**Kick-off: 30 mm syringe filter, 0.45 µm regenerated cellulose**

Chromatography labs need a single-use filter that clears particles from samples on the way from a syringe to a vial. We plan 2,000,000 a year.

**Must fit**
- Inlet: female Luer lock, ISO 80369-7. Mouth 4.27 to 4.315 mm, 6% taper at least 7.5 mm deep; two-start thread, 5 mm lead, crest 7.73 to 7.83 mm, root 6.73 mm at most.
- Outlet: male Luer slip, same standard. Tip 3.925 to 3.99 mm, 6% taper at least 7.5 mm long, bore 2.9 mm at most. It must also hang freely in a 6 mm vial mouth.
- Membrane: our supplier's punched disc, 30 mm by 0.16 ± 0.02 mm, on a nonwoven web.

**Targets**
- At least 5 cm² of working membrane.
- Working pressure 5 bar, with samples at 5 to 50 °C. No bursting below 15 bar at room temperature, since small syringes can far exceed the working pressure.
- The membrane survives a plunger being pulled back.
- At most 0.2 mL of sample left downstream of the membrane.
- Bears water, methanol, ethanol and acetonitrile for some minutes.
- Gloved fingers can lock it to 120 N mm.
- Recognisable by colour among our other filters, but no pigment may touch the sample.
- At most 40 mm across, 30 mm high and 5.5 g, as it all goes to solvent waste.

**How we work**
We mould laboratory disposables. Assembly is automatic, so everything must load from one side. Moulds run without release agent, which shows up in chromatograms.

The designer's answer:

## What the pressure does

I design for 6 bar, a fifth above the brief. Liquid wicks through the membrane's edge, so pressure acts out to wherever the housing is sealed. With that seal at 15.05 mm radius, the force parting the housing is π × 15.05² × 0.6 MPa = 430 N. At 15 bar it is 1,070 N.

Two seals are needed: one round the membrane's edge, so that nothing bypasses the pores, and one to the outside.

## Closing the housing

The 40 mm limit leaves 5 mm a side outside the membrane for everything that holds the halves together.

| Choice | Option | Verdict |
|---|---|---|
| Housing joint | Coloured ring injected round two loose halves | Even at 40 mm across, sample wicks out to the pigmented ring. Rejected |
| | Weld only, colour in one half | Pigment is wetted. Rejected |
| | Weld, then a coloured ring outside it | Sample stops at the weld. **Chosen** |
| Weld | Butt weld with a melting ridge | Polypropylene freezes quickly as the ridge spreads, so a tight seam is doubtful. Rejected |
| | Shear joint, plug in bore | Faces wipe together as they melt. **Chosen** |
| Membrane edge | 2 mm gasket | Leaves 5.3 cm², but adds a piece and puts rubber in solvent. Rejected |
| | Heat seal | Regenerated cellulose does not melt. Rejected |
| | Pinch between the halves | **Chosen** |
| Housing walls | Thin domes | A 3 mm rise over the 27 mm chamber holds about 0.87 mL. Rejected |
| | Thick, nearly flat discs | **Chosen** |

## A weld that also sets the squeeze

The inlet half is a plug, 0.2 mm a side larger than the outlet half's bore. It melts in over 1.0 mm of depth past a short lead-in. The weld's area is 2π × 15.05 × 1.0 = 95 mm², so its shear stress is 4.5 MPa at 6 bar and 11 MPa at 15 bar. With a 30 MPa yield, about 17 MPa in shear, and 80% of that in a weld, it can bear about 14 MPa.

The plug displaces about 0.22 mm² of melt in section. The wall's top slopes away to form a 0.3 mm² trap for it. The wall is 1.65 mm thick, and its bore also centres the membrane with 0.05 mm a side.

The inlet's flange lands on a stop rim at the wall's outer edge. The mouldings therefore set the pinch, not the welding machine. A bead 0.14 mm high on the outlet half presses the membrane into a groove in the inlet half and leaves a 0.06 mm gap, three eighths of the film's thickness. With ±0.02 mm on the film and ±0.01 mm on each half, the squeeze is 0.10 ± 0.025 mm by root sum of squares.

Pressure bulges the halves apart. I estimate that 6 bar takes back 0.04 mm of the squeeze at room temperature and 0.07 mm at 50 °C. The bead therefore sits at 14.7 mm radius, close to the weld, where the halves part least.

## Discs thick enough to stay shut

A 1.2 mm disc clamped at 15.05 mm radius would see 0.75 × 0.6 × (15.05/1.2)² = 71 MPa at its edge, far past yield. The inlet disc is 2.2 mm thick near its edge and 2.9 mm at the neck. The outlet disc goes from about 2 mm to 3.1 mm, and its underside starts steeply to keep material beside the weld. I estimate 21 MPa at 6 bar in the neck's fillet, still to be tested.

Another 1 mm on both discs would hold the pinch better when hot, but adds 2 × π × 14.25² × 1 mm³ × 0.9 mg/mm³ = 1.1 g. That makes 5.7 g, over the limit.

## Holding the membrane, wasting little sample

Twelve concentric ribs at 1 mm pitch support the membrane. Their tops are 0.44 mm wide, so it spans 0.56 mm between them. Six radial channels drain the rings to a 2.0 mm port. A 0.6 mm bar across the port keeps the membrane out of it; the widest unsupported patch, beside the bar, is about 1.3 mm.

The channels are 0.3 mm deep and hold about 0.09 mL. The spout's bore, 2.3 mm at the tip and 2.0 mm at the port, holds 0.055 mL. Channels 0.5 mm deep would take the total to about 0.2 mL and use up the limit.

On the inlet side, eleven rings of similar ribs stand 0.15 mm clear of the membrane. Liquid spreads over them, and they catch the membrane if the plunger is pulled back. A cross at the foot of the bore breaks the jet.

## Two Luer ends within 30 mm

The inlet mouth is 4.29 mm and the spout's tip 3.97 mm, both with 6% taper. The spout's taper is 9 mm long. The neck stands 8.2 mm above the ring, the ring is 4.2 mm high and the spout reaches 14 mm below it, 26.4 mm in all. A longer spout would fit the limit, but every millimetre adds about 4 µL of retained sample.

## A dry ring for colour and grip

The ring is 35 mm across with a wall of about 0.8 mm. At 120 N mm the fingers must supply 120/17.5 = 6.9 N at its rim. With friction of 0.3, two fingers pinch with about 11 N each. The ring is the same polymer as the halves, so it can fuse to them, and its 0.5 mm lips reach over both rims.

## Pieces and tooling

| Piece | Material | Process | What it asks of the shape |
|---|---|---|---|
| Inlet half | PP medical | Injection moulding, multi-cavity | Taper pin for the bore; two slides for the thread, with flanks eased at their seam |
| Outlet half | PP medical | Injection moulding, straight pull | Spout wholly in one mould half, so no parting line on its taper |
| Outer ring | PP medical, brown | Injection moulding round the welded halves | Tool shuts off on both halves; parting at a 0.1 mm step |
| Membrane | Regenerated cellulose, 0.45 µm | Bought, punched | Plain disc |

Two million a year justifies the moulds. Without release agent, the pieces need draft: 1° on plug, wall and ring, 3° on the bars, 15° on the ribs.

## Building it from above

1. Set the outlet half in a nest, spout down.
2. Lay the membrane inside its wall.
3. Lower the inlet half, its cross turned 45° from the outlet's bar, and weld ultrasonically until the flange meets the stop. The nest backs the wall.
4. Clamp the stack in the ring mould and inject the ring.
5. Test with air for leaks, count and bag.

## Check against the brief

- **Luer inlet:** met as drawn; mouth 4.29 mm, taper 9.6 mm deep down to the cross (at least 7.5 mm), crest 7.8 mm, root 6.7 mm, two starts, 5 mm lead. The mouth has only 0.02 mm to spare, so moulded bores must be gauged.
- **Luer outlet and vial:** met as drawn; tip 3.97 mm, also with 0.02 mm to spare, and bore 2.3 mm at most. The taper grows to 4.5 mm and the spout to 5.2 mm where its root fillet begins, inside the 6 mm mouth.
- **Membrane and area:** met; the 30 mm disc fits and 5.7 cm² works.
- **5 bar at room temperature:** to be tested; even the lowest squeeze should stay closed.
- **5 bar at 50 °C:** to be tested. About 0.058 mm is taken back, and a filter at the low limit has 0.10 − 0.025 = 0.075 mm at the bead's crest, which leaves 0.017 mm. A bead 0.12 mm high would give that filter only 0.055 mm, and it would open. Whether the harder pinch seals hot without cutting the film has to be tested.
- **15 bar burst:** to be tested; I estimate 20 bar, or 17 bar if the ring fails to fuse, though the neck's fillet should yield locally from about 9 bar.
- **Plunger pulled back:** to be tested.
- **Retained sample:** met; about 0.15 mL downstream.
- **Solvents:** to be tested; only the PP halves and the membrane with its web are wetted.
- **Locking by hand:** to be tested with wet gloves, as the rim is smooth.
- **Colour, no wetted pigment:** no pigment is wetted, as the weld lies inside the ring. Whether brown is still free among the other filters has to be confirmed before the ring's colour is fixed.
- **Size and mass:** met; 35 mm across, 26.4 mm high, 4.6 g.
- **Loading from one side:** met by the order above.
- **2,000,000 a year:** not shown yet; cavity counts and cycle times for the moulds, the welder and the ring tool have to be worked out.
- **No release agent:** to be tested; the draft is there for it.

Two trade-offs remain. The thick discs freeze after the thin flange, so slight sink is likely and the Luer pin must be sized from first shots. Rib tops also lie under about 40% of the membrane in the ribbed area, so flow needs measuring.

design.py (build123d, millimetres) builds the pieces and their assembly, and ends with product, the parts list, where each made piece names the folder of its shop programs. Its other words: bodies: what moves as one, the first standing still; joins: how the copies of a body hold; flexible: thin and springy; order: each copy with the way it comes from, and how far; stands: false if it is held, hung or bolted down; yearly: how many are made in a year; spec: the ratings, loads, sizes and flows of such a product.

FILE: design.py
from math import radians, tan

from build123d import *


# Every piece is built about the filter's axis, with z = 0 under the membrane.
DRAFT = tan(radians(1))
SINK = 0.1  # how far a feature reaches past the face that it meets

# Outer ring
RING_R, OPENING_R, RING_H = 17.5, 14.25, 4.2
RING_TOP = 2.8  # the membrane lies low in the ring, which leaves height for the weld and the inlet's wall
RING_BOTTOM = RING_TOP - RING_H
RING_ROUND = 0.5
BAND_H, BAND_STEP = 1.0, 0.1  # the top band is set back at the parting line
RING_PARTING = RING_TOP - BAND_H
UNDER_R = 15.9  # the opening underneath
FLANGE_R, LIP, SEAT_ROUND = 16.7, 0.5, 0.25  # the ring's seat on the halves

# Membrane and its seal
MEMBRANE_R, MEMBRANE_T = 15, 0.16  # a pliable, porous film on a nonwoven web
CHAMBER_R, CHAMBER_SLOPE = 13.5, 0.1  # 5.7 cm2 of working area
BEAD_R, BEAD_ROUND, BEAD_H = 14.7, 0.3, 0.14  # pinch bead, close to the weld, where the rims part least
SQUEEZE = 0.1  # between bead and groove with the stop shut; 6 bar takes back 0.04 of it, 0.07 at 50 C

# Rims: the inlet half is a plug in the outlet half's wall, with an ultrasonic shear joint between them
WELD_R = MEMBRANE_R + 0.05  # the wall's bore, which also centres the membrane
WELD_STOCK, WELD_DEPTH = 0.2, 1.0  # interference a side, and its depth past the lead-in
LEAD_W, LEAD_H = 0.3, 0.25  # lead-in on the plug
STOP_R, STOP_Z = 16.2, 1.5  # the inlet's flange lands on the wall's rim, which ends the weld and sets the squeeze
TRAP_Z, TRAP_ROUND = 1.0, 0.15  # the wall's top falls away from the weld into a trap for the melt

# Ribs and channels on both sides of the membrane
RIBS, FIRST_RIB_R, RIB_PITCH = 12, 1.7, 1.0
RIB_W, RIB_H, RIB_DRAFT = 0.6, 0.3, 15
CHANNELS, CHANNEL_W = 6, 0.7  # radial
LUG_GAP = 0.15  # the inlet's ribs stand clear of the membrane
CEILING = MEMBRANE_T + LUG_GAP + RIB_H
BAR_W, BAR_H, BAR_DRAFT = 0.6, 0.8, 3  # inlet cross and outlet support

# Inlet: female Luer lock, ISO 80369-7
LUER_TAPER = 0.06
MOUTH_D, MOUTH_ROUND = 4.29, 0.4
HUB_D, HUB_ROUND, NECK_H = 6.7, 0.3, 8.2
NECK_TOP = RING_TOP + NECK_H
THREAD_D, THREAD_LEAD, THREAD_STARTS = 7.8, 5, 2
THREAD_CREST, THREAD_ROUND, THREAD_FLANK = 0.6, 0.25, 28
THREAD_RUN_IN, THREAD_END = 0.7, 20  # chamfer at the mouth; each start sinks into the hub so many degrees short of the seam
THREAD_RELIEF = 0.03  # off each flank at the seam, and up to 0.2 beside it
CONE_H, NECK_FILLET = 0.7, 0.7
SEAM_H = 0.04  # witness line where the thread's slides meet

# Outlet: male Luer slip, ISO 80369-7
TIP_D, TIP_ROUND, SPOUT_L = 3.97, 0.3, 14
TIP_Z = RING_BOTTOM - SPOUT_L
TAPER_L = 9
ROOT_D, ROOT_FILLET = 5.2, 1.2  # where the spout leaves the cone
BELLY_H = 2.0  # cone on the underside
KNEE_R, KNEE_H, KNEE_ROUND = 14.2, 0.8, 3  # it starts steeply, so that the wall is thick beside the weld
BORE_D, PORT_D = 2.3, 2.0


def rim(z):
    """The point at height z on the outer edge of the halves, which has draft both ways from the membrane."""
    return FLANGE_R - abs(z) * DRAFT, z


def seat(face_z, opening_r):
    """Outline of a half under a lip of the outer ring, from its edge to the ring's opening at face_z."""
    way = 1 if face_z > 0 else -1
    flange_z = face_z - way * LIP
    return [rim(flange_z - way * (FLANGE_R - opening_r) * DRAFT), (opening_r + LIP * DRAFT, flange_z), (opening_r, face_z)]


TOP_SEAT, BOTTOM_SEAT = seat(RING_TOP, OPENING_R), seat(RING_BOTTOM, UNDER_R)
NECK_FOOT = (HUB_D / 2, RING_TOP + CONE_H)
KNEE, SPOUT_ROOT = (KNEE_R, RING_BOTTOM - KNEE_H), (ROOT_D / 2, RING_BOTTOM - BELLY_H)


def round_off(section, radius, *corners):
    """Fillets those corners of a section."""
    fillet([section.vertices().sort_by_distance(corner)[0] for corner in corners], radius)


def ribs(floor, first=0):
    """Concentric ribs that stand on z = floor and face the membrane, broken by radial channels"""
    way = 1 if floor < 0 else -1
    middle = floor + way * RIB_H / 2
    with BuildPart() as field:
        with BuildSketch(Plane.XZ):
            with Locations([(FIRST_RIB_R + k * RIB_PITCH, middle) for k in range(first, RIBS)]):
                Trapezoid(RIB_W, RIB_H, 90 - RIB_DRAFT, rotation=90 - 90 * way)
        revolve(axis=Axis.Z)
        for k in range(CHANNELS):
            with BuildSketch(Plane.YZ.rotated((0, 0, k * 360 / CHANNELS))):
                with Locations((0, middle)):
                    Trapezoid(CHANNEL_W, RIB_H, 90 - RIB_DRAFT, rotation=90 + 90 * way)
            extrude(amount=CHAMBER_R, mode=Mode.SUBTRACT)
    return field.part


def luer_thread():
    """One start of the right-hand thread, from the cone up to its run-in at the mouth."""
    crest_r, pitch, flank = THREAD_D / 2, THREAD_LEAD / THREAD_STARTS, tan(radians(THREAD_FLANK))
    depth = crest_r - HUB_D / 2 + SINK
    crest = THREAD_CREST / 2
    root = crest + depth * flank
    groove = pitch / 2 - crest + THREAD_RELIEF + SINK * flank
    start = NECK_TOP - 2 * THREAD_LEAD
    with BuildPart() as thread:
        with BuildLine() as path:
            Helix(THREAD_LEAD, NECK_TOP - start - THREAD_LEAD * THREAD_END / 360, crest_r, center=(0, 0, start))
        with BuildSketch(Plane.XZ) as ridge:
            with Locations((crest_r, start)):
                Polygon((0, -crest), (0, crest), (-depth, root), (-depth, -root), align=None)
            fillet(ridge.vertices().group_by(Axis.X)[-1], THREAD_ROUND)
        sweep(path=path.line, is_frenet=True)
        # Chamfer and ramp of the run-in
        with BuildSketch(Plane.XZ):
            Polygon((0, RING_TOP), (THREAD_D, RING_TOP), (crest_r + SINK, NECK_TOP - THREAD_RUN_IN),
                    (HUB_D / 2 - 2 * SINK, NECK_TOP - SINK), (0, NECK_TOP - SINK), align=None)
        revolve(axis=Axis.Z, mode=Mode.INTERSECT)
        with Locations(Rot(Z=-THREAD_END) * Pos(HUB_D / 2 - SINK / 2, 0, NECK_TOP)):
            Box(THREAD_D, THREAD_D, THREAD_LEAD, align=(Align.MIN, Align.CENTER, Align.CENTER), mode=Mode.SUBTRACT)
        # At the seam the flanks run straight until they meet the helix again, so that the slides draw free
        with BuildSketch(Plane.XZ):
            with Locations([(crest_r + SINK, NECK_TOP - (k + 0.5) * pitch) for k in range(3)]):
                Polygon((0, -groove), (0, groove), (-groove / flank, 0), align=None)
            mirror(about=Plane.YZ)
        extrude(amount=crest_r, both=True, mode=Mode.SUBTRACT)
    return thread.part


def make_inlet_half():
    port_r = (MOUTH_D - LUER_TAPER * (NECK_TOP - CEILING)) / 2
    plug_r, lead_z = WELD_R + WELD_STOCK, MEMBRANE_T + LEAD_H
    mouth, hub = (MOUTH_D / 2, NECK_TOP), (HUB_D / 2, NECK_TOP)
    with BuildPart() as half:
        # Plug, flange, cone and neck
        with BuildSketch(Plane.XZ) as section:
            Polygon((port_r, CEILING), (CHAMBER_R - CHAMBER_SLOPE, CEILING), (CHAMBER_R, MEMBRANE_T),
                    (plug_r - LEAD_W, MEMBRANE_T), (plug_r + lead_z * DRAFT, lead_z), (plug_r + STOP_Z * DRAFT, STOP_Z),
                    rim(STOP_Z), *TOP_SEAT, NECK_FOOT, hub, mouth, align=None)
            round_off(section, MOUTH_ROUND, mouth)
            round_off(section, HUB_ROUND, hub)
            round_off(section, NECK_FILLET, NECK_FOOT)
            round_off(section, SEAT_ROUND, *TOP_SEAT[:2], (CHAMBER_R, CEILING))
            # Groove for the pinch bead
            with Locations((BEAD_R, BEAD_H - BEAD_ROUND)):
                Circle(BEAD_ROUND + MEMBRANE_T - SQUEEZE, mode=Mode.SUBTRACT)
        revolve(axis=Axis.Z)
        add(ribs(CEILING, first=1))
        # Cross in the port, which breaks the jet
        for angle in (45, 135):
            with BuildSketch(Plane.XZ.rotated((0, 0, angle))):
                with Locations((0, CEILING)):
                    Trapezoid(BAR_W, BAR_H, 90 - BAR_DRAFT, align=(Align.CENTER, Align.MIN))
            extrude(amount=port_r + SINK, both=True)
        # Seam across the cone
        for side in (1, -1):
            high, low = Vector(side * HUB_D / 2, 0, NECK_FOOT[1]), Vector(side * OPENING_R, 0, RING_TOP)
            with BuildSketch(Plane(high - (0, 0, SINK), x_dir=(0, 1, 0), z_dir=low - high).offset(-SINK)):
                RegularPolygon(SINK + SEAM_H, 4)
            extrude(amount=(low - high).length)
        with PolarLocations(0, THREAD_STARTS):
            add(luer_thread())
    return half.part


def make_outlet_half():
    shoulder, wall_top = TIP_Z + TAPER_L, MEMBRANE_T + LEAD_H + WELD_DEPTH
    tip, trap = (TIP_D / 2, TIP_Z), (STOP_R - (STOP_Z - TRAP_Z) * DRAFT, TRAP_Z)
    with BuildPart() as half:
        # Spout, cone and wall
        with BuildSketch(Plane.XZ) as section:
            Polygon((BORE_D / 2, TIP_Z), tip, ((TIP_D + LUER_TAPER * TAPER_L) / 2, shoulder),
                    (ROOT_D / 2 - (SPOUT_ROOT[1] - shoulder) * DRAFT, shoulder), SPOUT_ROOT, KNEE, *BOTTOM_SEAT[::-1],
                    rim(0), rim(STOP_Z), (STOP_R, STOP_Z), trap, (WELD_R + wall_top * DRAFT, wall_top), (WELD_R, 0),
                    (CHAMBER_R, 0), (CHAMBER_R - CHAMBER_SLOPE, -RIB_H), (PORT_D / 2, -RIB_H), align=None)
            round_off(section, TIP_ROUND, tip)
            round_off(section, ROOT_FILLET, SPOUT_ROOT)
            round_off(section, KNEE_ROUND, KNEE)
            round_off(section, TRAP_ROUND, trap)
            round_off(section, SEAT_ROUND, *BOTTOM_SEAT[:2], (CHAMBER_R, -RIB_H))
            # Pinch bead
            with Locations((BEAD_R, BEAD_H - BEAD_ROUND)):
                Circle(BEAD_ROUND)
        revolve(axis=Axis.Z)
        add(ribs(-RIB_H))
        # Support across the port, which leaves two openings; it has draft both ways from the bore pin's shut-off
        with BuildSketch(Plane.XZ):
            with Locations((0, -RIB_H)):
                Trapezoid(BAR_W, RIB_H, 90 - BAR_DRAFT, align=(Align.CENTER, Align.MIN))
                Trapezoid(BAR_W, BAR_H - RIB_H, 90 - BAR_DRAFT, rotation=180, align=(Align.CENTER, Align.MIN))
        extrude(amount=FIRST_RIB_R, both=True)
    return half.part


def make_membrane():
    """The bought disc at its free thickness, its edge laid over the pinch bead."""
    with BuildPart() as membrane:
        with BuildSketch(Plane.XZ):
            with Locations((BEAD_R, BEAD_H - BEAD_ROUND)):
                Circle(BEAD_ROUND + MEMBRANE_T)
            Rectangle(MEMBRANE_R, STOP_Z, align=Align.MIN, mode=Mode.INTERSECT)
            Rectangle(MEMBRANE_R, MEMBRANE_T, align=Align.MIN)
            with Locations((BEAD_R, BEAD_H - BEAD_ROUND)):
                Circle(BEAD_ROUND, mode=Mode.SUBTRACT)
        revolve(axis=Axis.Z)
    return membrane.part


def make_outer_ring():
    band_r = RING_R - BAND_STEP
    top = (band_r - BAND_H * DRAFT, RING_TOP)
    bottom = (RING_R - (RING_PARTING - RING_BOTTOM) * DRAFT, RING_BOTTOM)
    with BuildPart() as ring:
        with BuildSketch(Plane.XZ) as section:
            Polygon(bottom, (RING_R, RING_PARTING), (band_r, RING_PARTING), top,
                    *TOP_SEAT[::-1], rim(0), *BOTTOM_SEAT, align=None)
            round_off(section, RING_ROUND, top, bottom)
            round_off(section, SEAT_ROUND, *TOP_SEAT[:2], *BOTTOM_SEAT[:2])
        revolve(axis=Axis.Z)
    return ring.part


if __name__ == "__main__":
    place = Location((0, 0, -TIP_Z))
    assembly = Compound(children=[
        place * make_outlet_half(),  # Outlet half-1
        place * make_membrane(),  # Membrane-1
        place * make_inlet_half(),  # Inlet half-1
        place * make_outer_ring(),  # Outer ring-1
    ])

WORKING_BAR = 6  # at room temperature, where the housing bears 20 bar
GRIP = [RING_R, 0, RING_TOP - RING_H / 2 - TIP_Z]
MOUTH = [0, 0, NECK_TOP - TIP_Z]

product = {
    "name": "Syringe filter, 30 mm, 0.45 um regenerated cellulose",
    "yearly": 2000000,
    "pieces": {
        # Both halves are uncoloured and translucent
        "Inlet half": {"folder": "inlet_half", "material": "PP medical", "finish": "#e6eeee plastic"},
        "Outlet half": {"folder": "outlet_half", "material": "PP medical", "finish": "#e6eeee plastic"},
        "Outer ring": {"folder": "outer_ring", "material": "PP medical", "finish": "#3a1c14 plastic"},
        # The membrane is a limp film that takes the bead's shape, and no spring
        "Membrane": {"bought": "porous filter membrane disc 30 mm, regenerated cellulose, 0.45 um",
                     "material": "regenerated cellulose", "finish": "white plastic", "grams": 0.05, "flexible": True},
    },
    "bodies": {"filter": ["Outlet half-1", "Membrane-1", "Inlet half-1", "Outer ring-1"]},
    "joins": [["Inlet half-1", "Outlet half-1", "weld"],  # ultrasonic; drawn as moulded, with the stock that melts
              ["Outer ring-1", "Inlet half-1", "overmould"], ["Outer ring-1", "Outlet half-1", "overmould"]],
    "order": [
        {"group": "stack", "steps": [
            {"put": ["Outlet half-1"]},
            {"put": ["Membrane-1"], "from": [0, 0, 1], "travel": 10},
            {"put": ["Inlet half-1"], "from": [0, 0, 1], "travel": 10}]},
        {"put": ["@stack"]},
        {"put": ["Outer ring-1"], "from": [0, 0, 1], "travel": 15},
    ],
    "stands": False,
    "spec": {
        "size": [2 * RING_R, 2 * RING_R, NECK_TOP - TIP_Z],
        "grams": 4.6,
        "mates": [["Inlet half-1", "luer female"], ["Inlet half-1", "luer female lock"], ["Outlet half-1", "luer male"]],
        "wetted": ["Inlet half-1", "Membrane-1", "Outlet half-1"],
        "meets": ["water", "methanol", "ethanol", "acetonitrile"],
        "range_c": [5, 50],
        "bar": WORKING_BAR,
        "loads": [{"in": "Inlet half-1", "bar": WORKING_BAR}, {"in": "Outlet half-1", "bar": WORKING_BAR}],
        "flows": [{"of": "water", "bar": WORKING_BAR, "in": [0, 0, MOUTH[2] - 1], "out": [0, 0, 1]}],
        "acts": [
            {"act": "lift", "mate": "bench", "from": 0, "to": 50, "grip": "Outer ring-1", "at": GRIP,
             "by": ["weight"], "curve": [[0, 0.045], [50, 0.045]], "source": "worked"},
            {"act": "luer lock on", "mate": "luer lock syringe", "from": 0, "to": 180, "grip": "Outer ring-1", "at": GRIP,
             "hold": "syringe barrel", "by": ["thread friction", "syringe cone wedging in the inlet taper"],
             "curve": [[0, 2], [155, 5], [180, 100]], "source": "Luer test method, 80 to 120 N mm; turns worked"},
            {"act": "luer slip needle on", "mate": "needle hub", "from": 0, "to": 5.7, "grip": "Outer ring-1", "at": GRIP,
             "hold": "needle hub", "by": ["spout taper wedging in the hub"],
             "curve": [[0, 0], [5.3, 0.5], [5.7, 27]], "source": "Luer test method, 27 N; travel worked"},
            # The thumb presses the syringe's own plunger; the inlet takes only the pressure
            {"act": "syringe plunger", "mate": "10 ml syringe", "from": 0, "to": 60, "grip": "Inlet half-1", "at": MOUTH,
             "hold": "syringe barrel", "by": ["back pressure", "plunger friction"],
             "curve": [[0, 0], [1, 8], [4, 20], [30, 26], [54, 35], [60, 45]], "source": "worked"},
            {"act": "luer lock off", "mate": "luer lock syringe", "from": 180, "to": 0, "grip": "Outer ring-1", "at": GRIP,
             "hold": "syringe barrel", "by": ["friction of the wedged cones", "thread friction"],
             "curve": [[180, 60], [155, 5], [0, 2]], "source": "worked"},
        ],
    },
}
